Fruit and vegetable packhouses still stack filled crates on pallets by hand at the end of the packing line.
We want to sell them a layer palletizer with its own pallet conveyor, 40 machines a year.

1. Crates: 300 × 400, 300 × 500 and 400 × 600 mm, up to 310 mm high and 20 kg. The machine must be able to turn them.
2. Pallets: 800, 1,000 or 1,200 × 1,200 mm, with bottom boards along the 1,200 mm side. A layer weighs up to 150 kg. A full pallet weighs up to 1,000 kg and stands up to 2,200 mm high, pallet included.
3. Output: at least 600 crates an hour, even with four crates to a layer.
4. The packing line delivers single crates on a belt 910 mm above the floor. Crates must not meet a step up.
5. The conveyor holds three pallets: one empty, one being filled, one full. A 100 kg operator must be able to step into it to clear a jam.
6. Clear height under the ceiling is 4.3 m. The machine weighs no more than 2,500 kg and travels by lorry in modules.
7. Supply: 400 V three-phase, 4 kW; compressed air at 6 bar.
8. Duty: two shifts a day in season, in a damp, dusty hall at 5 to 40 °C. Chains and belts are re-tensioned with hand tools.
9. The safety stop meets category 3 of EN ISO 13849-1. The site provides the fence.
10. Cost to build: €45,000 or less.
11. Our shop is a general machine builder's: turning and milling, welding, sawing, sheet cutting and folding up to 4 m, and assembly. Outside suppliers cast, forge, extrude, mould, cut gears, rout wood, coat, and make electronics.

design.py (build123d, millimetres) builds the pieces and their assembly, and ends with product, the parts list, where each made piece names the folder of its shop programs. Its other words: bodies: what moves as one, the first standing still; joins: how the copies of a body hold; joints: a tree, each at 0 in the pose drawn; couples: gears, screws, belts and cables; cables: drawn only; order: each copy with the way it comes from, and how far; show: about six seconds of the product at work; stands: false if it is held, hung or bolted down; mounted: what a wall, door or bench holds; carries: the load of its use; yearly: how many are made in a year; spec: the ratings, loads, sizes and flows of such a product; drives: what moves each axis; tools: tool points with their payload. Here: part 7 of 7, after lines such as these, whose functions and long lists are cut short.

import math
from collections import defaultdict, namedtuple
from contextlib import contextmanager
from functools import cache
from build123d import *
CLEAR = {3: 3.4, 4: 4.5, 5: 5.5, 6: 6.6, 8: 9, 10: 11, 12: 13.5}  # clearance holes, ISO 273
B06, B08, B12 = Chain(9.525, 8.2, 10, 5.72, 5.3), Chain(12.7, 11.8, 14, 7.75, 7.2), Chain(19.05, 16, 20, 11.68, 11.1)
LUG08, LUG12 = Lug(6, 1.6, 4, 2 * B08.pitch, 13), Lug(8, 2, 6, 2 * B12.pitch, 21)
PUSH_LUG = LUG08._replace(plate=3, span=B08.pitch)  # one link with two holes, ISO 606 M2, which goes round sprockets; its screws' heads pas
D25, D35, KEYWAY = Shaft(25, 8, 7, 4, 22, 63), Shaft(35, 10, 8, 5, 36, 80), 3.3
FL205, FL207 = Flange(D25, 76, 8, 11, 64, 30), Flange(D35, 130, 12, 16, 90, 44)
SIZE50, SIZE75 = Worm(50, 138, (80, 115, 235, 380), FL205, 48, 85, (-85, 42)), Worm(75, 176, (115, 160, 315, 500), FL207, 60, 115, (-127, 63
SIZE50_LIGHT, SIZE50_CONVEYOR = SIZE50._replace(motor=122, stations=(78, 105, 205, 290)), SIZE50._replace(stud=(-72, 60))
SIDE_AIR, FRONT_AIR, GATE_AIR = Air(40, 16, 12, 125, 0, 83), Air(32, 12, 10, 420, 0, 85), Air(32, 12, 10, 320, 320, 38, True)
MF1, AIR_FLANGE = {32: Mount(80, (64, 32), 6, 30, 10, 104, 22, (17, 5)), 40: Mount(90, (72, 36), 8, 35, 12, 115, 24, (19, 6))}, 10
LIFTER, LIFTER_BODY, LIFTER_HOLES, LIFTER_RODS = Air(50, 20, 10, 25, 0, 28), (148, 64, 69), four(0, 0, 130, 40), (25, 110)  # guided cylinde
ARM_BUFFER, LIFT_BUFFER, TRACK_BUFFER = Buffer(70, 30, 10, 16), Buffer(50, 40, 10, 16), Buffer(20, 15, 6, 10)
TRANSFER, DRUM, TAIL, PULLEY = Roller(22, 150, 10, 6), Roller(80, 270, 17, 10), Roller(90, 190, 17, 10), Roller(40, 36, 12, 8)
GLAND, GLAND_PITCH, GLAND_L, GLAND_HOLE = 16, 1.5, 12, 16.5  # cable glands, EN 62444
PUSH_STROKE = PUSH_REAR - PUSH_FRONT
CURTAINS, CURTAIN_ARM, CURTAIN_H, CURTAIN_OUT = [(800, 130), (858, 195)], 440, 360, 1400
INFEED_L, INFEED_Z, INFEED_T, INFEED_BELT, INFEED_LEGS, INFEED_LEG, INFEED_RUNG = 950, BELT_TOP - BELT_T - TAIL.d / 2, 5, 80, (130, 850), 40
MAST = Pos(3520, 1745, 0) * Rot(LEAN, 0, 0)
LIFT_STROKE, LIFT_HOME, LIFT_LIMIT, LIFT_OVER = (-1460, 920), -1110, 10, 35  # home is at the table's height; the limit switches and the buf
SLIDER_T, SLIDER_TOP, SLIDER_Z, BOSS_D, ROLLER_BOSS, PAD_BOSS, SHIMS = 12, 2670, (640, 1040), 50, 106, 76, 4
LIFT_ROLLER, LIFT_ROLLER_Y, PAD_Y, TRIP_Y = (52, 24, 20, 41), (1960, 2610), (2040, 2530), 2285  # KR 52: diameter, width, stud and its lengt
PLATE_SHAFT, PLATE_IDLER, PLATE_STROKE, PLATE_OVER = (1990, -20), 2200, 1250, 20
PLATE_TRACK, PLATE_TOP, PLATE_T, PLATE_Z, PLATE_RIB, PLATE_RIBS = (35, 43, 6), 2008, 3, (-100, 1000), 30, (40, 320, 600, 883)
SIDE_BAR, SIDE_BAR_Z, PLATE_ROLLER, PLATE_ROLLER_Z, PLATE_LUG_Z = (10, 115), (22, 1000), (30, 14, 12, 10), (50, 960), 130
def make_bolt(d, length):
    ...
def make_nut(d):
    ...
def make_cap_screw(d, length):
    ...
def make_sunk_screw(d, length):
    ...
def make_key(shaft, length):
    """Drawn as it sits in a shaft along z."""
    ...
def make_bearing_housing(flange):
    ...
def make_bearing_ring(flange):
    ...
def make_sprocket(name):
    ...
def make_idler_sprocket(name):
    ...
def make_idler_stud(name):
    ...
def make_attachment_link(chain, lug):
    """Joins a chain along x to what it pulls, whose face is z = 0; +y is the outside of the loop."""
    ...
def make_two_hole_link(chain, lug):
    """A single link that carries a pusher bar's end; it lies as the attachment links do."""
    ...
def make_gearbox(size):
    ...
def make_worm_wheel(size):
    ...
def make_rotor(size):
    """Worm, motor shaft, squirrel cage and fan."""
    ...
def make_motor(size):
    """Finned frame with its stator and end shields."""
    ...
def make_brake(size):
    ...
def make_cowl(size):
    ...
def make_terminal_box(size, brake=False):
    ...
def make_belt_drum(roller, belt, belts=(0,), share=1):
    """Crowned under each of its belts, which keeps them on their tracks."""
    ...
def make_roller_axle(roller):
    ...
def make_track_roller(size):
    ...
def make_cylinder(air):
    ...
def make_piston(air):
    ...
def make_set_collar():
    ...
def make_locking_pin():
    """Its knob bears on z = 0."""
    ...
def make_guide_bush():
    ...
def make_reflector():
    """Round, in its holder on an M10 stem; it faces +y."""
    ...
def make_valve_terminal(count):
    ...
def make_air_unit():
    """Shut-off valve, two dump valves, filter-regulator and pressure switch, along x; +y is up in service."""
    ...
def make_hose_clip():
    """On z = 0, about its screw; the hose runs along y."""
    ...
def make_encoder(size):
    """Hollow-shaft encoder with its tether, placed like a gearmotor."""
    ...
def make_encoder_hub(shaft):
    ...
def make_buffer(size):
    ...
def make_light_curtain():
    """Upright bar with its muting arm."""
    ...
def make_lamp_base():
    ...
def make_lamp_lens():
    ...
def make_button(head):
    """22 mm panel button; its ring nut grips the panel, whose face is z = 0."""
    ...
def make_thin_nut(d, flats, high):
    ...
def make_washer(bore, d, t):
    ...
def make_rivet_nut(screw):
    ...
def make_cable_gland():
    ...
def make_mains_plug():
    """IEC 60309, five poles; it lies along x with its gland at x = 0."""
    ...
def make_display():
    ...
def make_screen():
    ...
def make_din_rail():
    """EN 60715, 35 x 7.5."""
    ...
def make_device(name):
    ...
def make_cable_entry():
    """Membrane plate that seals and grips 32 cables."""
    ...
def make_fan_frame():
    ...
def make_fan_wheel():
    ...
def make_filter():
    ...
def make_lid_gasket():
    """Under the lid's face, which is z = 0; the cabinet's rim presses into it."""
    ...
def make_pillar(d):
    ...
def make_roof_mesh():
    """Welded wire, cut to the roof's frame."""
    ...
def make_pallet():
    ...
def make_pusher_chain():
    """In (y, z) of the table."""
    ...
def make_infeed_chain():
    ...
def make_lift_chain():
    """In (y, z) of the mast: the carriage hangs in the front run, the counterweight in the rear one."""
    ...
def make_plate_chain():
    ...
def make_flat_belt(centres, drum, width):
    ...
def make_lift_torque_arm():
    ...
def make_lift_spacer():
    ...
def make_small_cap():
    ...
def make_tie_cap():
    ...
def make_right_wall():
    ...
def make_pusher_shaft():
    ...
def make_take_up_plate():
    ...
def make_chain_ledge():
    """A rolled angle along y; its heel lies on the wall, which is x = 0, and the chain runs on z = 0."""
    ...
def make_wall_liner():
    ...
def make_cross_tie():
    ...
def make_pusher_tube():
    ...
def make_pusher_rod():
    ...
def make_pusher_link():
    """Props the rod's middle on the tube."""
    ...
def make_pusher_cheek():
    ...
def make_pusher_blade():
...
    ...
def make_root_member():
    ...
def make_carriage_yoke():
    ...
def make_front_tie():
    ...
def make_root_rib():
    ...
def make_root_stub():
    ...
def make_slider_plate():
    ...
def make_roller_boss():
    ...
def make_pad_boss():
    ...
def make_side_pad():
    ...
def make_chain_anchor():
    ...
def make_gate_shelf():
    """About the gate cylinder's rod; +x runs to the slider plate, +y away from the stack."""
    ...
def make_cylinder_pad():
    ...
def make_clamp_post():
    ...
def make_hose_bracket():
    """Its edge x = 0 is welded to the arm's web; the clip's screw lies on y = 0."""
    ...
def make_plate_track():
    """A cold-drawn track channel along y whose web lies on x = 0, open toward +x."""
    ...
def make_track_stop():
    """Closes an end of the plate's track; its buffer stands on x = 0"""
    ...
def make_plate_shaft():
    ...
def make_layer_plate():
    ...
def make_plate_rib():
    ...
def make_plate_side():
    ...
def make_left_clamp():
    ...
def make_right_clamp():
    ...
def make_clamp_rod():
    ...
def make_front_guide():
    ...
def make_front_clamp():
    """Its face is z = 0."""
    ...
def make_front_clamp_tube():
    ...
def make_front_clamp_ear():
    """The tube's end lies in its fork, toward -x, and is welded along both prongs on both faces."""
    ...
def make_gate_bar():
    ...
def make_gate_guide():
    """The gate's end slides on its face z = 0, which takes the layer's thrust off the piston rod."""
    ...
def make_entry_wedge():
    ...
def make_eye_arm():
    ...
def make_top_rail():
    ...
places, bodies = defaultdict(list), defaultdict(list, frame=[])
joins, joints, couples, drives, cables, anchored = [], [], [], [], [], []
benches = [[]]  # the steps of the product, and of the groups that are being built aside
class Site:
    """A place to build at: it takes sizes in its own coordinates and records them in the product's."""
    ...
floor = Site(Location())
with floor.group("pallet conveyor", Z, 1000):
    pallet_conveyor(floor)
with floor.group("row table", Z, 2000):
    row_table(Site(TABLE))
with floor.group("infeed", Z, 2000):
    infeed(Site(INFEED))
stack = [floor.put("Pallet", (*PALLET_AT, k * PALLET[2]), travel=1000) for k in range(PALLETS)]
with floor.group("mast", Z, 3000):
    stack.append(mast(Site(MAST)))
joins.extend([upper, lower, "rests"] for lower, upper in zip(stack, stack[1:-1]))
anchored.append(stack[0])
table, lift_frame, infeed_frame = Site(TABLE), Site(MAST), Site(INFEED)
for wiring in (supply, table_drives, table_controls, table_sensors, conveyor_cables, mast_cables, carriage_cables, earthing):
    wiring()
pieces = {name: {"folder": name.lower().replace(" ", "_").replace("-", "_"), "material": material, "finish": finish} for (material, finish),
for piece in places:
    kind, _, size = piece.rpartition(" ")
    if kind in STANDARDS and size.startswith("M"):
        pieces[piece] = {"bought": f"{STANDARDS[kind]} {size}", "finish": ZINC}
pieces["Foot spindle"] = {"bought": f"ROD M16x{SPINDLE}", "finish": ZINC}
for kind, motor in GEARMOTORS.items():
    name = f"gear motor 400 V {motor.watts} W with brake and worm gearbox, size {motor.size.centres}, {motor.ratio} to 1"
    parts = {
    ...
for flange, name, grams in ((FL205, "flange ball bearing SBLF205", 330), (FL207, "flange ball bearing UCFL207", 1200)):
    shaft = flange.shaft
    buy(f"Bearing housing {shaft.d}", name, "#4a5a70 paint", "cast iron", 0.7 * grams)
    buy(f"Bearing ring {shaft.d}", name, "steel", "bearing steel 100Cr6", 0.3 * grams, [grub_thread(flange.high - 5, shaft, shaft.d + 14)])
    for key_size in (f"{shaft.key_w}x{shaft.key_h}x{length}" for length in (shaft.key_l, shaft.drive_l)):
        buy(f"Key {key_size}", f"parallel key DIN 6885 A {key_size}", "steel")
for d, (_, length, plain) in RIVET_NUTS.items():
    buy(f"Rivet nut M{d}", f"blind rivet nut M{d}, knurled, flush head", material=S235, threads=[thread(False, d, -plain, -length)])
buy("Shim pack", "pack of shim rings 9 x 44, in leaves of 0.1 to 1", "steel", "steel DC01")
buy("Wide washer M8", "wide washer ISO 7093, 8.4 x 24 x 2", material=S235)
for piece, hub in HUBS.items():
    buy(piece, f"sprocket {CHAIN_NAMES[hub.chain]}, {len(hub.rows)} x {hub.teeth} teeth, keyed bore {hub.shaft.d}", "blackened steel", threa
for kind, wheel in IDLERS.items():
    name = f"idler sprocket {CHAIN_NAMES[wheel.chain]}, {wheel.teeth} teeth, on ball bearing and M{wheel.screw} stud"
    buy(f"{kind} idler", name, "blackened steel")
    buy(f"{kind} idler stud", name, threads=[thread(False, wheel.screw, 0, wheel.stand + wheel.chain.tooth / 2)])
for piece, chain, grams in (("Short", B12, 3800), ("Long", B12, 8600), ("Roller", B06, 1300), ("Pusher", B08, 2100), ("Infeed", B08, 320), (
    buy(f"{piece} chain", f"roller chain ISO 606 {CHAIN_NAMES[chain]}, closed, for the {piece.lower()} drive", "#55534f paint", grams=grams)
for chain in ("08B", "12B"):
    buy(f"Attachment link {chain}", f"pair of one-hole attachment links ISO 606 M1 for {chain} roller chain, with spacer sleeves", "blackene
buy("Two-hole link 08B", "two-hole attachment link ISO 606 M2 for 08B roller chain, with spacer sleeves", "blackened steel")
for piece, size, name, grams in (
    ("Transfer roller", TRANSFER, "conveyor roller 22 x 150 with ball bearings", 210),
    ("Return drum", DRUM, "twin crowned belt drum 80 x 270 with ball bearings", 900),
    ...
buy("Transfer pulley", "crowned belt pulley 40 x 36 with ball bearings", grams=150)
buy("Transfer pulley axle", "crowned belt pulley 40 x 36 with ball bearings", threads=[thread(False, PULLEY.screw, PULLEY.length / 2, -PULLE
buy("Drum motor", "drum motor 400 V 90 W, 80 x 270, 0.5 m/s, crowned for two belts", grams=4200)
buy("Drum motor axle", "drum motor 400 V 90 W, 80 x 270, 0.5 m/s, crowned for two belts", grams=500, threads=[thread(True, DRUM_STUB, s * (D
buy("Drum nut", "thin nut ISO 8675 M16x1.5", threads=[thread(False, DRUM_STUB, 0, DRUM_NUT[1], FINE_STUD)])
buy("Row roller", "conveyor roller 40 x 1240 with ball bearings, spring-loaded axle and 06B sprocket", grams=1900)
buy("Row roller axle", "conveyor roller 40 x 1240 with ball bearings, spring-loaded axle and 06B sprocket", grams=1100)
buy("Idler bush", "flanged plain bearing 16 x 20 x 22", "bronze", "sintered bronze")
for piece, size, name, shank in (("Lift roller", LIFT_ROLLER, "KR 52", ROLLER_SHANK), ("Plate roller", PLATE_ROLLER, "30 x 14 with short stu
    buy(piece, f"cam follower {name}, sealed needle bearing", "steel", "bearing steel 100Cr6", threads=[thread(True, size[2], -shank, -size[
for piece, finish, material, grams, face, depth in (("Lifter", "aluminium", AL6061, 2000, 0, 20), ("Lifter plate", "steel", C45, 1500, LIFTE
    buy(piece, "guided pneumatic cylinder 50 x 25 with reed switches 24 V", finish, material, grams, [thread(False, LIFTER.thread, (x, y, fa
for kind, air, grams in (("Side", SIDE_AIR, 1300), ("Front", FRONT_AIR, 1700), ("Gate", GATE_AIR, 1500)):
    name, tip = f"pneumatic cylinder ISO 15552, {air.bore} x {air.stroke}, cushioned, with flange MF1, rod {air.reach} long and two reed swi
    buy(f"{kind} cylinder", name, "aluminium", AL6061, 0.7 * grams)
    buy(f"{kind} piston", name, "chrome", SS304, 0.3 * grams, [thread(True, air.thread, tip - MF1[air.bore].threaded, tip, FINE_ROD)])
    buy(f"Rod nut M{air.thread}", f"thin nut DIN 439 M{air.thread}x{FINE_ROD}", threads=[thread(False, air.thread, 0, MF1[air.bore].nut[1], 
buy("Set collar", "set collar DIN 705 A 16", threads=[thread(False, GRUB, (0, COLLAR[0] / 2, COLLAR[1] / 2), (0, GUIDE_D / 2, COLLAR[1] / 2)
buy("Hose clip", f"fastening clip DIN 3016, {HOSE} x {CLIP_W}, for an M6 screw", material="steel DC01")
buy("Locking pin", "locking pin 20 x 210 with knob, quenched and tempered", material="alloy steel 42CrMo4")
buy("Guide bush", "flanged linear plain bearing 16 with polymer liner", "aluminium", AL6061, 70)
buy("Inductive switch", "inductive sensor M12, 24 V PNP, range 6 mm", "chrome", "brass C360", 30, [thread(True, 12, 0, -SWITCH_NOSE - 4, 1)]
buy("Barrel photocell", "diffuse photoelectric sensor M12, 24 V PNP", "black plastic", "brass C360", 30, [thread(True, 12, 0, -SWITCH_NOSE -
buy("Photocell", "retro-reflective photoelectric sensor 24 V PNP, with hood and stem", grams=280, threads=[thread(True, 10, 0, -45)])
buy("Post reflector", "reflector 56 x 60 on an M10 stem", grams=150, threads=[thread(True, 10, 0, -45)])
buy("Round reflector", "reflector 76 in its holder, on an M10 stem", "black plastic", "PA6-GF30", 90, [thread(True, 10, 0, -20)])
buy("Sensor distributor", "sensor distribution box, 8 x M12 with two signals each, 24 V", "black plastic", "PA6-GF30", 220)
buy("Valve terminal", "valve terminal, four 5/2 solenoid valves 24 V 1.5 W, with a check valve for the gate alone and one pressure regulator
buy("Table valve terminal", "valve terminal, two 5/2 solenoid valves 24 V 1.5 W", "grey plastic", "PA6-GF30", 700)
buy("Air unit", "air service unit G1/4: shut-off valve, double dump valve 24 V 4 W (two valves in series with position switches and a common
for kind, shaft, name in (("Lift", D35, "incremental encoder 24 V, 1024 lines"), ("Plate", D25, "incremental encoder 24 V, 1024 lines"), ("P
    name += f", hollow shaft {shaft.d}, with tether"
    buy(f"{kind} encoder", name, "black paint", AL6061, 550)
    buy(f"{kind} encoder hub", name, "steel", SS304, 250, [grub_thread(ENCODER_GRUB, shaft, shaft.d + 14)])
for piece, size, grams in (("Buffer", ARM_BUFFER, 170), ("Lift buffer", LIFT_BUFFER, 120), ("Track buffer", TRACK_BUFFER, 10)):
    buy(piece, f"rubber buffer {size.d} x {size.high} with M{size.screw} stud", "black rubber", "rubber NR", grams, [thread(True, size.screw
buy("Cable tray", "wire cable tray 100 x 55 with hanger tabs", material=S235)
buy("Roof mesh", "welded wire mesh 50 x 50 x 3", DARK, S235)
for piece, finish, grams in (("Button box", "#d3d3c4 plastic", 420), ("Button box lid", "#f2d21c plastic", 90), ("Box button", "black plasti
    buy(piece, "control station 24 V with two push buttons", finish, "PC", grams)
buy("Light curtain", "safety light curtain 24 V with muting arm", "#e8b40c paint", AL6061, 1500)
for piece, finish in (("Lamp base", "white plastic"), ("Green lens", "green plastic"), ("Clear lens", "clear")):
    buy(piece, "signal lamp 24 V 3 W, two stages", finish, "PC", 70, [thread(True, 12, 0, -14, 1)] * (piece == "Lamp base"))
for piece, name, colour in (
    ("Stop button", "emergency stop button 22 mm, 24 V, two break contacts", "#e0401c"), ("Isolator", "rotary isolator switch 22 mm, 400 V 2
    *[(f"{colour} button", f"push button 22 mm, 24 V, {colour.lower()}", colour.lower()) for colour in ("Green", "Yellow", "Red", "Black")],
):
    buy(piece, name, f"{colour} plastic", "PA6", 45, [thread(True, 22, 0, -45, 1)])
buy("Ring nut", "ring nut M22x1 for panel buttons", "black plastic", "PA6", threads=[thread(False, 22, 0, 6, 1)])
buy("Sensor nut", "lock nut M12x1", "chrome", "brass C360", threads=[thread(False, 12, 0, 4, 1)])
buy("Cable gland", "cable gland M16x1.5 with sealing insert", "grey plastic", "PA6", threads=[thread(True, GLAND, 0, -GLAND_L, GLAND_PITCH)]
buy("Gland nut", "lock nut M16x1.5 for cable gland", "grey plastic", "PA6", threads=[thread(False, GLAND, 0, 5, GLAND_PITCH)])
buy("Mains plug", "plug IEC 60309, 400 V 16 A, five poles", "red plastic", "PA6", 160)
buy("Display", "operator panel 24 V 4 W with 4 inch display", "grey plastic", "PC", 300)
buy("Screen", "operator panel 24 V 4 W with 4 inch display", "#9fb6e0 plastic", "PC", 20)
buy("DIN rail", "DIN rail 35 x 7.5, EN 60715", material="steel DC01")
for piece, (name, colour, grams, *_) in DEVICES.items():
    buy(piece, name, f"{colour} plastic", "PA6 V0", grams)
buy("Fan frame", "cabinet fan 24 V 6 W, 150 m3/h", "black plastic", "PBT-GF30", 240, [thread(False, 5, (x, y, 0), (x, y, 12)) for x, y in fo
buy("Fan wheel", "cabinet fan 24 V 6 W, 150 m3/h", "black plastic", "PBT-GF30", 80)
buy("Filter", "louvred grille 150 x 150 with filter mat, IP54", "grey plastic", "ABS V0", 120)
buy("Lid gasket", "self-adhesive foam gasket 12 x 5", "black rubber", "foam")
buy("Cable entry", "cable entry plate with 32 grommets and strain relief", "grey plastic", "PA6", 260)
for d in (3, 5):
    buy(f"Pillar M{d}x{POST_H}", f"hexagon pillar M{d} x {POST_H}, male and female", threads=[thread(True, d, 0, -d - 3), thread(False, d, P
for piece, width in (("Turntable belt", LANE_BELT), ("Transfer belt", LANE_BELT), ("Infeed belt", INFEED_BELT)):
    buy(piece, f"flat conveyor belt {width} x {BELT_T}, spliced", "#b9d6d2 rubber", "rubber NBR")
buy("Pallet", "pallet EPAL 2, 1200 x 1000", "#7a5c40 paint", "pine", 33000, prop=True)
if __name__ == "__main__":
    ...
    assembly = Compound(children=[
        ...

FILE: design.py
        *[at * make_chain_ledge() for at in places["Chain ledge"]],  # Chain ledge
        *[at * make_wall_liner() for at in places["Wall liner"]],  # Wall liner
        *[at * make_bolt(6, 10) for at in places["Bolt M6x10"]],  # Bolt M6x10
        *[at * make_take_up_plate() for at in places["Take-up plate"]],  # Take-up plate
        *[at * make_bolt(6, 20) for at in places["Bolt M6x20"]],  # Bolt M6x20
        *[at * make_idler_stud("Pusher") for at in places["Pusher idler stud"]],  # Pusher idler stud
        *[at * make_idler_sprocket("Pusher") for at in places["Pusher idler"]],  # Pusher idler
        *[at * make_bolt(12, 35) for at in places["Bolt M12x35"]],  # Bolt M12x35
        *[at * make_cross_tie() for at in places["Cross tie"]],  # Cross tie
        *[at * make_tie_cap() for at in places["Tie cap"]],  # Tie cap
        *[at * make_pusher_tube() for at in places["Pusher tube"]],  # Pusher tube
        *[at * make_pusher_link() for at in places["Pusher link"]],  # Pusher link
        *[at * make_pusher_rod() for at in places["Pusher rod"]],  # Pusher rod
        *[at * make_pusher_blade() for at in places["Pusher blade"]],  # Pusher blade
        *[at * make_pusher_cheek() for at in places["Pusher cheek"]],  # Pusher cheek
        *[at * make_two_hole_link(B08, PUSH_LUG) for at in places["Two-hole link 08B"]],  # Two-hole link 08B
        *[at * make_cap_screw(4, 12) for at in places["Cap screw M4x12"]],  # Cap screw M4x12
        *[at * make_pusher_shaft() for at in places["Pusher shaft"]],  # Pusher shaft
        *[at * make_sprocket("Pusher sprocket") for at in places["Pusher sprocket"]],  # Pusher sprocket
        *[at * make_right_wall() for at in places["Right wall"]],  # Right wall
        *[at * make_motor(SIZE50_LIGHT) for at in places["Pusher motor"]],  # Pusher motor
        *[at * make_gearbox(SIZE50_LIGHT) for at in places["Pusher gearbox"]],  # Pusher gearbox
        *[at * make_brake(SIZE50_LIGHT) for at in places["Pusher brake"]],  # Pusher brake
        *[at * make_cowl(SIZE50_LIGHT) for at in places["Pusher cowl"]],  # Pusher cowl
        *[at * make_terminal_box(SIZE50_LIGHT, brake=True) for at in places["Pusher terminal box"]],  # Pusher terminal box
        *[at * make_worm_wheel(SIZE50_LIGHT) for at in places["Pusher worm wheel"]],  # Pusher worm wheel
        *[at * make_rotor(SIZE50_LIGHT) for at in places["Pusher rotor"]],  # Pusher rotor
        *[at * make_pusher_chain() for at in places["Pusher chain"]],  # Pusher chain
        *[at * make_encoder(SIZE50) for at in places["Pusher encoder"]],  # Pusher encoder
        *[at * make_encoder_hub(D25) for at in places["Pusher encoder hub"]],  # Pusher encoder hub
        *[at * make_cable_gland() for at in places["Cable gland"]],  # Cable gland
        *[at * make_thin_nut(GLAND, 22, 5) for at in places["Gland nut"]],  # Gland nut
        *[at * make_encoder_cover() for at in places["Encoder cover"]],  # Encoder cover
        *[at * make_cap_screw(6, 16) for at in places["Cap screw M6x16"]],  # Cap screw M6x16
        *[at * make_lamp_bracket() for at in places["Lamp bracket"]],  # Lamp bracket
        *[at * make_cap_screw(5, 16) for at in places["Cap screw M5x16"]],  # Cap screw M5x16
        *[at * make_lamp_base() for at in places["Lamp base"]],  # Lamp base
        *[at * make_lamp_lens() for at in places["Green lens"]],  # Green lens
        *[at * make_lamp_lens() for at in places["Clear lens"]],  # Clear lens
        *[at * make_row_stop() for at in places["Row stop"]],  # Row stop
        *[at * make_stop_block() for at in places["Stop block"]],  # Stop block
        *[at * make_cap_screw(6, 40) for at in places["Cap screw M6x40"]],  # Cap screw M6x40
        *[at * make_stop_rod() for at in places["Stop rod"]],  # Stop rod
        *[at * make_sunk_screw(6, 35) for at in places["Sunk screw M6x35"]],  # Sunk screw M6x35
        *[at * make_stop_link() for at in places["Stop link"]],  # Stop link
        *[at * make_cap_screw(6, 20) for at in places["Cap screw M6x20"]],  # Cap screw M6x20
        *[at * make_eye_arm() for at in places["Eye arm"]],  # Eye arm
        *[at * make_cap_screw(5, 25) for at in places["Cap screw M5x25"]],  # Cap screw M5x25
        *[at * make_light_curtain() for at in places["Light curtain"]],  # Light curtain
        *[at * make_roof_front() for at in places["Roof front"]],  # Roof front
        *[at * make_roof_side() for at in places["Roof side"]],  # Roof side
        *[at * make_roof_mesh() for at in places["Roof mesh"]],  # Roof mesh
        *[at * make_roof_hatch() for at in places["Roof hatch"]],  # Roof hatch
        *[at * make_cabinet_body() for at in places["Cabinet body"]],  # Cabinet body
        *[at * make_cabinet_rail() for at in places["Cabinet rail"]],  # Cabinet rail
        *[at * make_cabinet_entry_end() for at in places["Cabinet entry end"]],  # Cabinet entry end
        *[at * make_cabinet_end() for at in places["Cabinet end"]],  # Cabinet end
        *[at * make_pillar(5) for at in places["Pillar M5x10"]],  # Pillar M5x10
        *[at * make_mounting_panel() for at in places["Mounting panel"]],  # Mounting panel
        *[at * make_din_rail() for at in places["DIN rail"]],  # DIN rail
        *[at * make_cap_screw(5, 8) for at in places["Cap screw M5x8"]],  # Cap screw M5x8
        *[at * make_device("Breaker") for at in places["Breaker"]],  # Breaker
        *[at * make_device("Power supply") for at in places["Power supply"]],  # Power supply
        *[at * make_device("Fuse block") for at in places["Fuse block"]],  # Fuse block
        *[at * make_device("PLC") for at in places["PLC"]],  # PLC
        *[at * make_device("Safety relay") for at in places["Safety relay"]],  # Safety relay
        *[at * make_device("Contactor") for at in places["Contactor"]],  # Contactor
        *[at * make_device("Large inverter") for at in places["Large inverter"]],  # Large inverter
        *[at * make_device("Inverter") for at in places["Inverter"]],  # Inverter
        *[at * make_device("Brake relay") for at in places["Brake relay"]],  # Brake relay
        *[at * make_device("Motor starter") for at in places["Motor starter"]],  # Motor starter
        *[at * make_device("Terminal strip") for at in places["Terminal strip"]],  # Terminal strip
        *[at * make_pillar(3) for at in places["Pillar M3x10"]],  # Pillar M3x10
        *[at * make_interface_board() for at in places["Interface board"]],  # Interface board
        *[at * make_cap_screw(3, 6) for at in places["Cap screw M3x6"]],  # Cap screw M3x6
        *[at * make_cable_entry() for at in places["Cable entry"]],  # Cable entry
        *[at * make_fan_frame() for at in places["Fan frame"]],  # Fan frame
        *[at * make_fan_wheel() for at in places["Fan wheel"]],  # Fan wheel
        *[at * make_filter() for at in places["Filter"]],  # Filter
        *[at * make_button(40) for at in places["Isolator"]],  # Isolator
        *[at * make_thin_nut(22, 28, 6) for at in places["Ring nut"]],  # Ring nut
        *[at * make_cabinet_lid() for at in places["Cabinet lid"]],  # Cabinet lid
        *[at * make_lid_gasket() for at in places["Lid gasket"]],  # Lid gasket
        *[at * make_console() for at in places["Console"]],  # Console
        *[at * make_console_rail() for at in places["Console rail"]],  # Console rail
        *[at * make_button(40) for at in places["Stop button"]],  # Stop button
        *[at * make_button(26) for at in places["Green button"]],  # Green button
        *[at * make_button(26) for at in places["Yellow button"]],  # Yellow button
        *[at * make_button(26) for at in places["Black button"]],  # Black button
        *[at * make_button(26) for at in places["Red button"]],  # Red button
        *[at * make_display() for at in places["Display"]],  # Display
        *[at * make_screen() for at in places["Screen"]],  # Screen
        *[at * make_console_back() for at in places["Console back"]],  # Console back
        *[at * make_infeed_bed() for at in places["Infeed bed"]],  # Infeed bed
        *[at * make_infeed_drive_side() for at in places["Infeed drive side"]],  # Infeed drive side
        *[at * make_infeed_side() for at in places["Infeed side"]],  # Infeed side
        *[at * make_infeed_leg() for at in places["Infeed leg"]],  # Infeed leg
        *[at * make_small_cap() for at in places["Small cap"]],  # Small cap
        *[at * make_infeed_tie() for at in places["Infeed tie"]],  # Infeed tie
        *[at * make_infeed_rung() for at in places["Infeed rung"]],  # Infeed rung
        *[at * make_infeed_eye_bracket() for at in places["Infeed eye bracket"]],  # Infeed eye bracket
        *[at * make_infeed_drum() for at in places["Infeed drum"]],  # Infeed drum
        *[at * make_sprocket("Small sprocket") for at in places["Small sprocket"]],  # Small sprocket
        *[at * make_infeed_shaft() for at in places["Infeed shaft"]],  # Infeed shaft
        *[at * make_bearing_hanger() for at in places["Bearing hanger"]],  # Bearing hanger
        *[at * make_bolt(8, 30) for at in places["Bolt M8x30"]],  # Bolt M8x30
        *[at * make_infeed_chain() for at in places["Infeed chain"]],  # Infeed chain
        *[at * make_roller_axle(TAIL) for at in places["Tail roller axle"]],  # Tail roller axle
        *[at * make_belt_drum(TAIL, INFEED_BELT, share=2) for at in places["Tail roller"]],  # Tail roller
        *[at * make_flat_belt(INFEED_L, TAIL.d, INFEED_BELT) for at in places["Infeed belt"]],  # Infeed belt
        *[at * make_guard_spacer() for at in places["Guard spacer"]],  # Guard spacer
        *[at * make_infeed_guard() for at in places["Infeed guard"]],  # Infeed guard
        *[at * make_cap_screw(5, 80) for at in places["Cap screw M5x80"]],  # Cap screw M5x80
        *[at * make_pallet() for at in places["Pallet"]],  # Pallet
        *[at * make_base_plate() for at in places["Base plate"]],  # Base plate
        *[at * make_left_gusset() for at in places["Left gusset"]],  # Left gusset
        *[at * make_right_gusset() for at in places["Right gusset"]],  # Right gusset
        *[at * make_left_column() for at in places["Left column"]],  # Left column
        *[at * make_guide_rail() for at in places["Guide rail"]],  # Guide rail
        *[at * make_rivet_nut(10) for at in places["Rivet nut M10"]],  # Rivet nut M10
        *[at * make_idler_doubler() for at in places["Idler doubler"]],  # Idler doubler
        *[at * make_weight_guide() for at in places["Weight guide"]],  # Weight guide
        *[at * make_column_plate() for at in places["Column plate"]],  # Column plate
        *[at * make_idler_stud("Lift") for at in places["Lift idler stud"]],  # Lift idler stud
        *[at * make_idler_sprocket("Lift") for at in places["Lift idler"]],  # Lift idler
        *[at * make_bolt(16, 30) for at in places["Bolt M16x30"]],  # Bolt M16x30
        *[at * make_bolt(12, 25) for at in places["Bolt M12x25"]],  # Bolt M12x25
        *[at * make_nut(12) for at in places["Nut M12"]],  # Nut M12
        *[at * make_counterweight() for at in places["Counterweight"]],  # Counterweight
        *[at * make_weight_shoe() for at in places["Weight shoe"]],  # Weight shoe
        *[at * make_washer(8.4, 24, 2) for at in places["Wide washer M8"]],  # Wide washer M8
        *[at * make_cap_screw(8, 40) for at in places["Cap screw M8x40"]],  # Cap screw M8x40
        *[at * make_attachment_link(B12, LUG12) for at in places["Attachment link 12B"]],  # Attachment link 12B
        *[at * make_right_column() for at in places["Right column"]],  # Right column
        *[at * make_root_member() for at in places["Root member"]],  # Root member
        *[at * make_root_rib() for at in places["Root rib"]],  # Root rib
        *[at * make_root_stub() for at in places["Root stub"]],  # Root stub
        *[at * make_cross_member() for at in places["Cross member"]],  # Cross member
        *[at * make_front_tie() for at in places["Front tie"]],  # Front tie
        *[at * make_left_arm() for at in places["Left arm"]],  # Left arm
        *[at * make_slider_plate() for at in places["Slider plate"]],  # Slider plate
        *[at * make_clamp_post() for at in places["Clamp post"]],  # Clamp post
        *[at * make_cylinder_pad() for at in places["Cylinder pad"]],  # Cylinder pad
        *[at * make_roller_boss() for at in places["Roller boss"]],  # Roller boss
        *[at * make_pad_boss() for at in places["Pad boss"]],  # Pad boss
        *[at * make_chain_anchor() for at in places["Chain anchor"]],  # Chain anchor
        *[at * make_gate_shelf() for at in places["Gate shelf"]],  # Gate shelf
        *[at * make_gate_guide() for at in places["Gate guide"]],  # Gate guide
        *[at * make_entry_wedge() for at in places["Entry wedge"]],  # Entry wedge
        *[at * make_right_arm() for at in places["Right arm"]],  # Right arm
        *[at * make_carriage_yoke() for at in places["Carriage yoke"]],  # Carriage yoke
        *[at * make_plate_track() for at in places["Plate track"]],  # Plate track
        *[at * make_idler_stud("Plate") for at in places["Plate idler stud"]],  # Plate idler stud
        *[at * make_idler_sprocket("Plate") for at in places["Plate idler"]],  # Plate idler
        *[at * make_buffer(ARM_BUFFER) for at in places["Buffer"]],  # Buffer
        *[at * make_layer_plate() for at in places["Layer plate"]],  # Layer plate
        *[at * make_plate_rib() for at in places["Plate rib"]],  # Plate rib
        *[at * make_plate_side() for at in places["Plate side"]],  # Plate side
        *[at * make_track_roller(PLATE_ROLLER) for at in places["Plate roller"]],  # Plate roller
        *[at * make_attachment_link(B08, LUG08) for at in places["Attachment link 08B"]],  # Attachment link 08B
        *[at * make_track_stop() for at in places["Track stop"]],  # Track stop
        *[at * make_buffer(TRACK_BUFFER) for at in places["Track buffer"]],  # Track buffer
        *[at * make_plate_shaft() for at in places["Plate shaft"]],  # Plate shaft
        *[at * make_motor(SIZE50) for at in places["Plate motor"]],  # Plate motor
        *[at * make_gearbox(SIZE50) for at in places["Plate gearbox"]],  # Plate gearbox
        *[at * make_brake(SIZE50) for at in places["Plate brake"]],  # Plate brake
        *[at * make_cowl(SIZE50) for at in places["Plate cowl"]],  # Plate cowl
        *[at * make_terminal_box(SIZE50, brake=True) for at in places["Plate terminal box"]],  # Plate terminal box
        *[at * make_worm_wheel(SIZE50) for at in places["Plate worm wheel"]],  # Plate worm wheel
        *[at * make_rotor(SIZE50) for at in places["Plate rotor"]],  # Plate rotor
        *[at * make_encoder(SIZE50) for at in places["Plate encoder"]],  # Plate encoder
        *[at * make_encoder_hub(D25) for at in places["Plate encoder hub"]],  # Plate encoder hub
        *[at * make_plate_chain() for at in places["Plate chain"]],  # Plate chain
        *[at * make_gate_bar() for at in places["Gate bar"]],  # Gate bar
        *[at * make_cylinder(GATE_AIR) for at in places["Gate cylinder"]],  # Gate cylinder
        *[at * make_piston(GATE_AIR) for at in places["Gate piston"]],  # Gate piston
        *[at * make_thin_nut(10, *MF1[32].nut) for at in places["Rod nut M10"]],  # Rod nut M10
        *[at * make_cylinder(SIDE_AIR) for at in places["Side cylinder"]],  # Side cylinder
        *[at * make_piston(SIDE_AIR) for at in places["Side piston"]],  # Side piston
        *[at * make_thin_nut(12, *MF1[40].nut) for at in places["Rod nut M12"]],  # Rod nut M12
        *[at * make_cap_screw(8, 20) for at in places["Cap screw M8x20"]],  # Cap screw M8x20
        *[at * make_left_clamp() for at in places["Left clamp"]],  # Left clamp
        *[at * make_guide_bush() for at in places["Guide bush"]],  # Guide bush
        *[at * make_clamp_rod() for at in places["Clamp rod"]],  # Clamp rod
        *[at * make_set_collar() for at in places["Set collar"]],  # Set collar
        *[at * make_sunk_screw(8, 35) for at in places["Sunk screw M8x35"]],  # Sunk screw M8x35
        *[at * make_right_clamp() for at in places["Right clamp"]],  # Right clamp
        *[at * make_front_clamp_tube() for at in places["Front clamp tube"]],  # Front clamp tube
        *[at * make_front_clamp() for at in places["Front clamp"]],  # Front clamp
        *[at * make_front_clamp_ear() for at in places["Front clamp ear"]],  # Front clamp ear
        *[at * make_front_guide() for at in places["Front guide"]],  # Front guide
        *[at * make_cylinder(FRONT_AIR) for at in places["Front cylinder"]],  # Front cylinder
        *[at * make_piston(FRONT_AIR) for at in places["Front piston"]],  # Front piston

        *[at * make_track_roller(LIFT_ROLLER) for at in places["Lift roller"]],  # Lift roller
        *[at * make_washer(CLEAR[8], BOSS_D - 6, SHIMS) for at in places["Shim pack"]],  # Shim pack
        *[at * make_side_pad() for at in places["Side pad"]],  # Side pad
        *[at * make_valve_terminal(4) for at in places["Valve terminal"]],  # Valve terminal
        *[at * make_top_rail() for at in places["Top rail"]],  # Top rail
        *[at * make_bolt(8, 55) for at in places["Bolt M8x55"]],  # Bolt M8x55
        *[at * make_reflector() for at in places["Round reflector"]],  # Round reflector
        *[at * make_lift_stop() for at in places["Lift stop"]],  # Lift stop
        *[at * make_bolt(10, 80) for at in places["Bolt M10x80"]],  # Bolt M10x80
        *[at * make_buffer(LIFT_BUFFER) for at in places["Lift buffer"]],  # Lift buffer
        *[at * make_lift_nut_plate() for at in places["Lift nut plate"]],  # Lift nut plate
        *[at * make_head_shaft() for at in places["Head shaft"]],  # Head shaft
        *[at * make_key(D35, D35.key_l) for at in places["Key 10x8x36"]],  # Key 10x8x36
        *[at * make_sprocket("Lift sprocket") for at in places["Lift sprocket"]],  # Lift sprocket
        *[at * make_bearing_housing(FL207) for at in places["Bearing housing 35"]],  # Bearing housing 35
        *[at * make_bearing_ring(FL207) for at in places["Bearing ring 35"]],  # Bearing ring 35
        *[at * make_key(D35, D35.drive_l) for at in places["Key 10x8x80"]],  # Key 10x8x80
        *[at * make_lift_spacer() for at in places["Lift spacer"]],  # Lift spacer
        *[at * make_motor(SIZE75) for at in places["Lift motor"]],  # Lift motor
        *[at * make_gearbox(SIZE75) for at in places["Lift gearbox"]],  # Lift gearbox
        *[at * make_brake(SIZE75) for at in places["Lift brake"]],  # Lift brake
        *[at * make_cowl(SIZE75) for at in places["Lift cowl"]],  # Lift cowl
        *[at * make_terminal_box(SIZE75, brake=True) for at in places["Lift terminal box"]],  # Lift terminal box
        *[at * make_worm_wheel(SIZE75) for at in places["Lift worm wheel"]],  # Lift worm wheel
        *[at * make_rotor(SIZE75) for at in places["Lift rotor"]],  # Lift rotor
        *[at * make_lift_torque_arm() for at in places["Lift torque arm"]],  # Lift torque arm
        *[at * make_bolt(10, 75) for at in places["Bolt M10x75"]],  # Bolt M10x75
        *[at * make_encoder(SIZE75) for at in places["Lift encoder"]],  # Lift encoder
        *[at * make_encoder_hub(D35) for at in places["Lift encoder hub"]],  # Lift encoder hub
        *[at * make_lift_chain() for at in places["Lift chain"]],  # Lift chain
        *[at * make_mast_head() for at in places["Mast head"]],  # Mast head
        *[at * make_air_unit() for at in places["Air unit"]],  # Air unit
        *[at * make_hose_bracket() for at in places["Hose bracket"]],  # Hose bracket
        *[at * make_hose_clip() for at in places["Hose clip"]],  # Hose clip
        *[at * make_locking_pin() for at in places["Locking pin"]],  # Locking pin
        *[at * make_mains_plug() for at in places["Mains plug"]],  # Mains plug
    ])

product = {
    "name": "Layer palletizer with pallet chain conveyor",
    "yearly": 40,
    "pieces": pieces,
    "bodies": dict(bodies),
    "joins": joins,  # every screw in a tapped hole, and every nut on a moving part, goes in with medium thread locker
    "joints": joints,
    "couples": couples,
    "drives": drives,
    "tools": [{"on": "Layer plate-1", "at": Site(MAST).point((0, PLATE_TOP, 500)), "payload_kg": 150}],
    # Rails: 400 V 3P+N+PE 16 A from the plug, through isolator and breaker; two contactors in series, held in by the safety relay, feed every drive and brake.
    #   24 V 10 A from the power supply, through the fuse block: one way of 2 A each for PLC, safety relay, interface board, fan, the four distributors'
    #   trunks, and console with table valves; the last five share the PLC's lead. Air at 6 bar from the air unit, behind its two dump valves.
    # Large inverters (4.1 A): lift 1.1 kW (2.7 A), plate 0.75 kW (1.9 A). Inverters (1.5 A, 2.25 A for a minute): turntable 0.18 kW, pusher 0.37 kW.
    #   The drives' speeds are those at 50 Hz; the lift runs at 60 Hz with a layer, and lift and plate at up to 100 Hz where their load is light.
    #   While the carriage is away the pusher sets the first row forward on the rollers and backs off, so that a whole layer waits for one stroke.
    #   Each inverter switches a brake relay once its motor has torque; that feeds the spring brake from the 400 V rail, by a cable of its own.
    # Motor starters 1 to 6 (2.4 A): rollers 0.18 kW, turntable's and transfer's drum motors 0.09 kW each, infeed 0.18 kW, short and long conveyor 0.55 kW each;
    #   4.04 kW in all. The gearmotors among them have their brakes on the motor's terminals. The PLC has a lead to every inverter and starter.
    #   It lets only one of lift, plate and conveyors run at a time, which leaves 2.19 kW at most.
    # PLC, by cables of their own: lift and plate encoders (counters), pusher encoder (SSI), console, and the table's two valves.
    # The interface board drives the carriage's four valves, 63 mA each, through the valve terminal's trunk.
    # Safety relay: in, each by its own cable of two channels, the stop button and the two light curtains; out, both contactors, the four inverters' safe
    #   torque off and the two dump valves, whose position switches answer by the same cable, and the brakes close; one lead reports to the PLC and brings the muting signals and the reset.
    # Earth: from the plug to the terminal strip, and on to a stud on the cabinet, its lid, the table, the conveyor, the mast and the infeed.
    "cables": cables,
    "order": benches[0],  # "wound": chains are laid on and closed with a connecting link, belts are spliced in place
    "carries": [{"on": ["Long guide-1", "Long guide-2", "Long guide-3"], "newtons": 10000}],  # a full pallet
    "stands": False,
    # In service the feet, but for the conveyor's middle ones, and the mast's base plate are anchored to the floor, inside the site's fence. For shipping they only stand there,
    #   as the lowest pallet does, and the mast's head lies on the stack
    "mounted": anchored,
    "show": [
        {"move": {"light curtain 2": CURTAIN_OUT}, "seconds": 0.3},
        {"move": {"light curtain 1": CURTAIN_OUT, "pusher.turn": -90, "second pusher.turn": -90}, "seconds": 0.4},
        {"move": {"infeed": 1080, "turntable drum": 720, "pusher.slide": -PUSH_STROKE, "gate": GATE_AIR.stroke, "front clamp": FRONT_AIR.stroke, "lift": -450}, "seconds": 1.2},
        {"move": {"turntable lift": LIFTER.stroke}, "seconds": 0.2},
        {"move": {"turntable": 90}, "seconds": 0.6},
        {"move": {"turntable lift": 0, "transfer": LIFTER.stroke}, "seconds": 0.2},
        {"move": {"turntable drum": 2160, "transfer drum": 1440}, "seconds": 0.6},
        {"move": {"transfer": 0, "rollers": 720}, "seconds": 0.6},
        {"move": {"pusher.slide": 0}, "seconds": 1},
        {"move": {"pusher.turn": 0, "second pusher.turn": 0}, "seconds": 0.2},
        {"move": {"lift": LIFT_STROKE[1] - 120, "turntable": 0}, "seconds": 1.2},
        {"move": {"plate": PLATE_STROKE}, "seconds": 1},
        {"move": {"gate": 0, "front clamp": 0, "left clamp": 110, "right clamp": 110}, "seconds": 0.6},
        {"move": {"plate": 0}, "seconds": 1},
        {"move": {"left clamp": 0, "right clamp": 0, "lift": 0}, "seconds": 1.2},
        {"move": {"short conveyor": 720, "long conveyor": 720}, "seconds": 1.2},
    ],
    "spec": {"grams": 2168000, "volts": 400, "watts": 4000},  # the mass is an estimate, with the five pallets
}
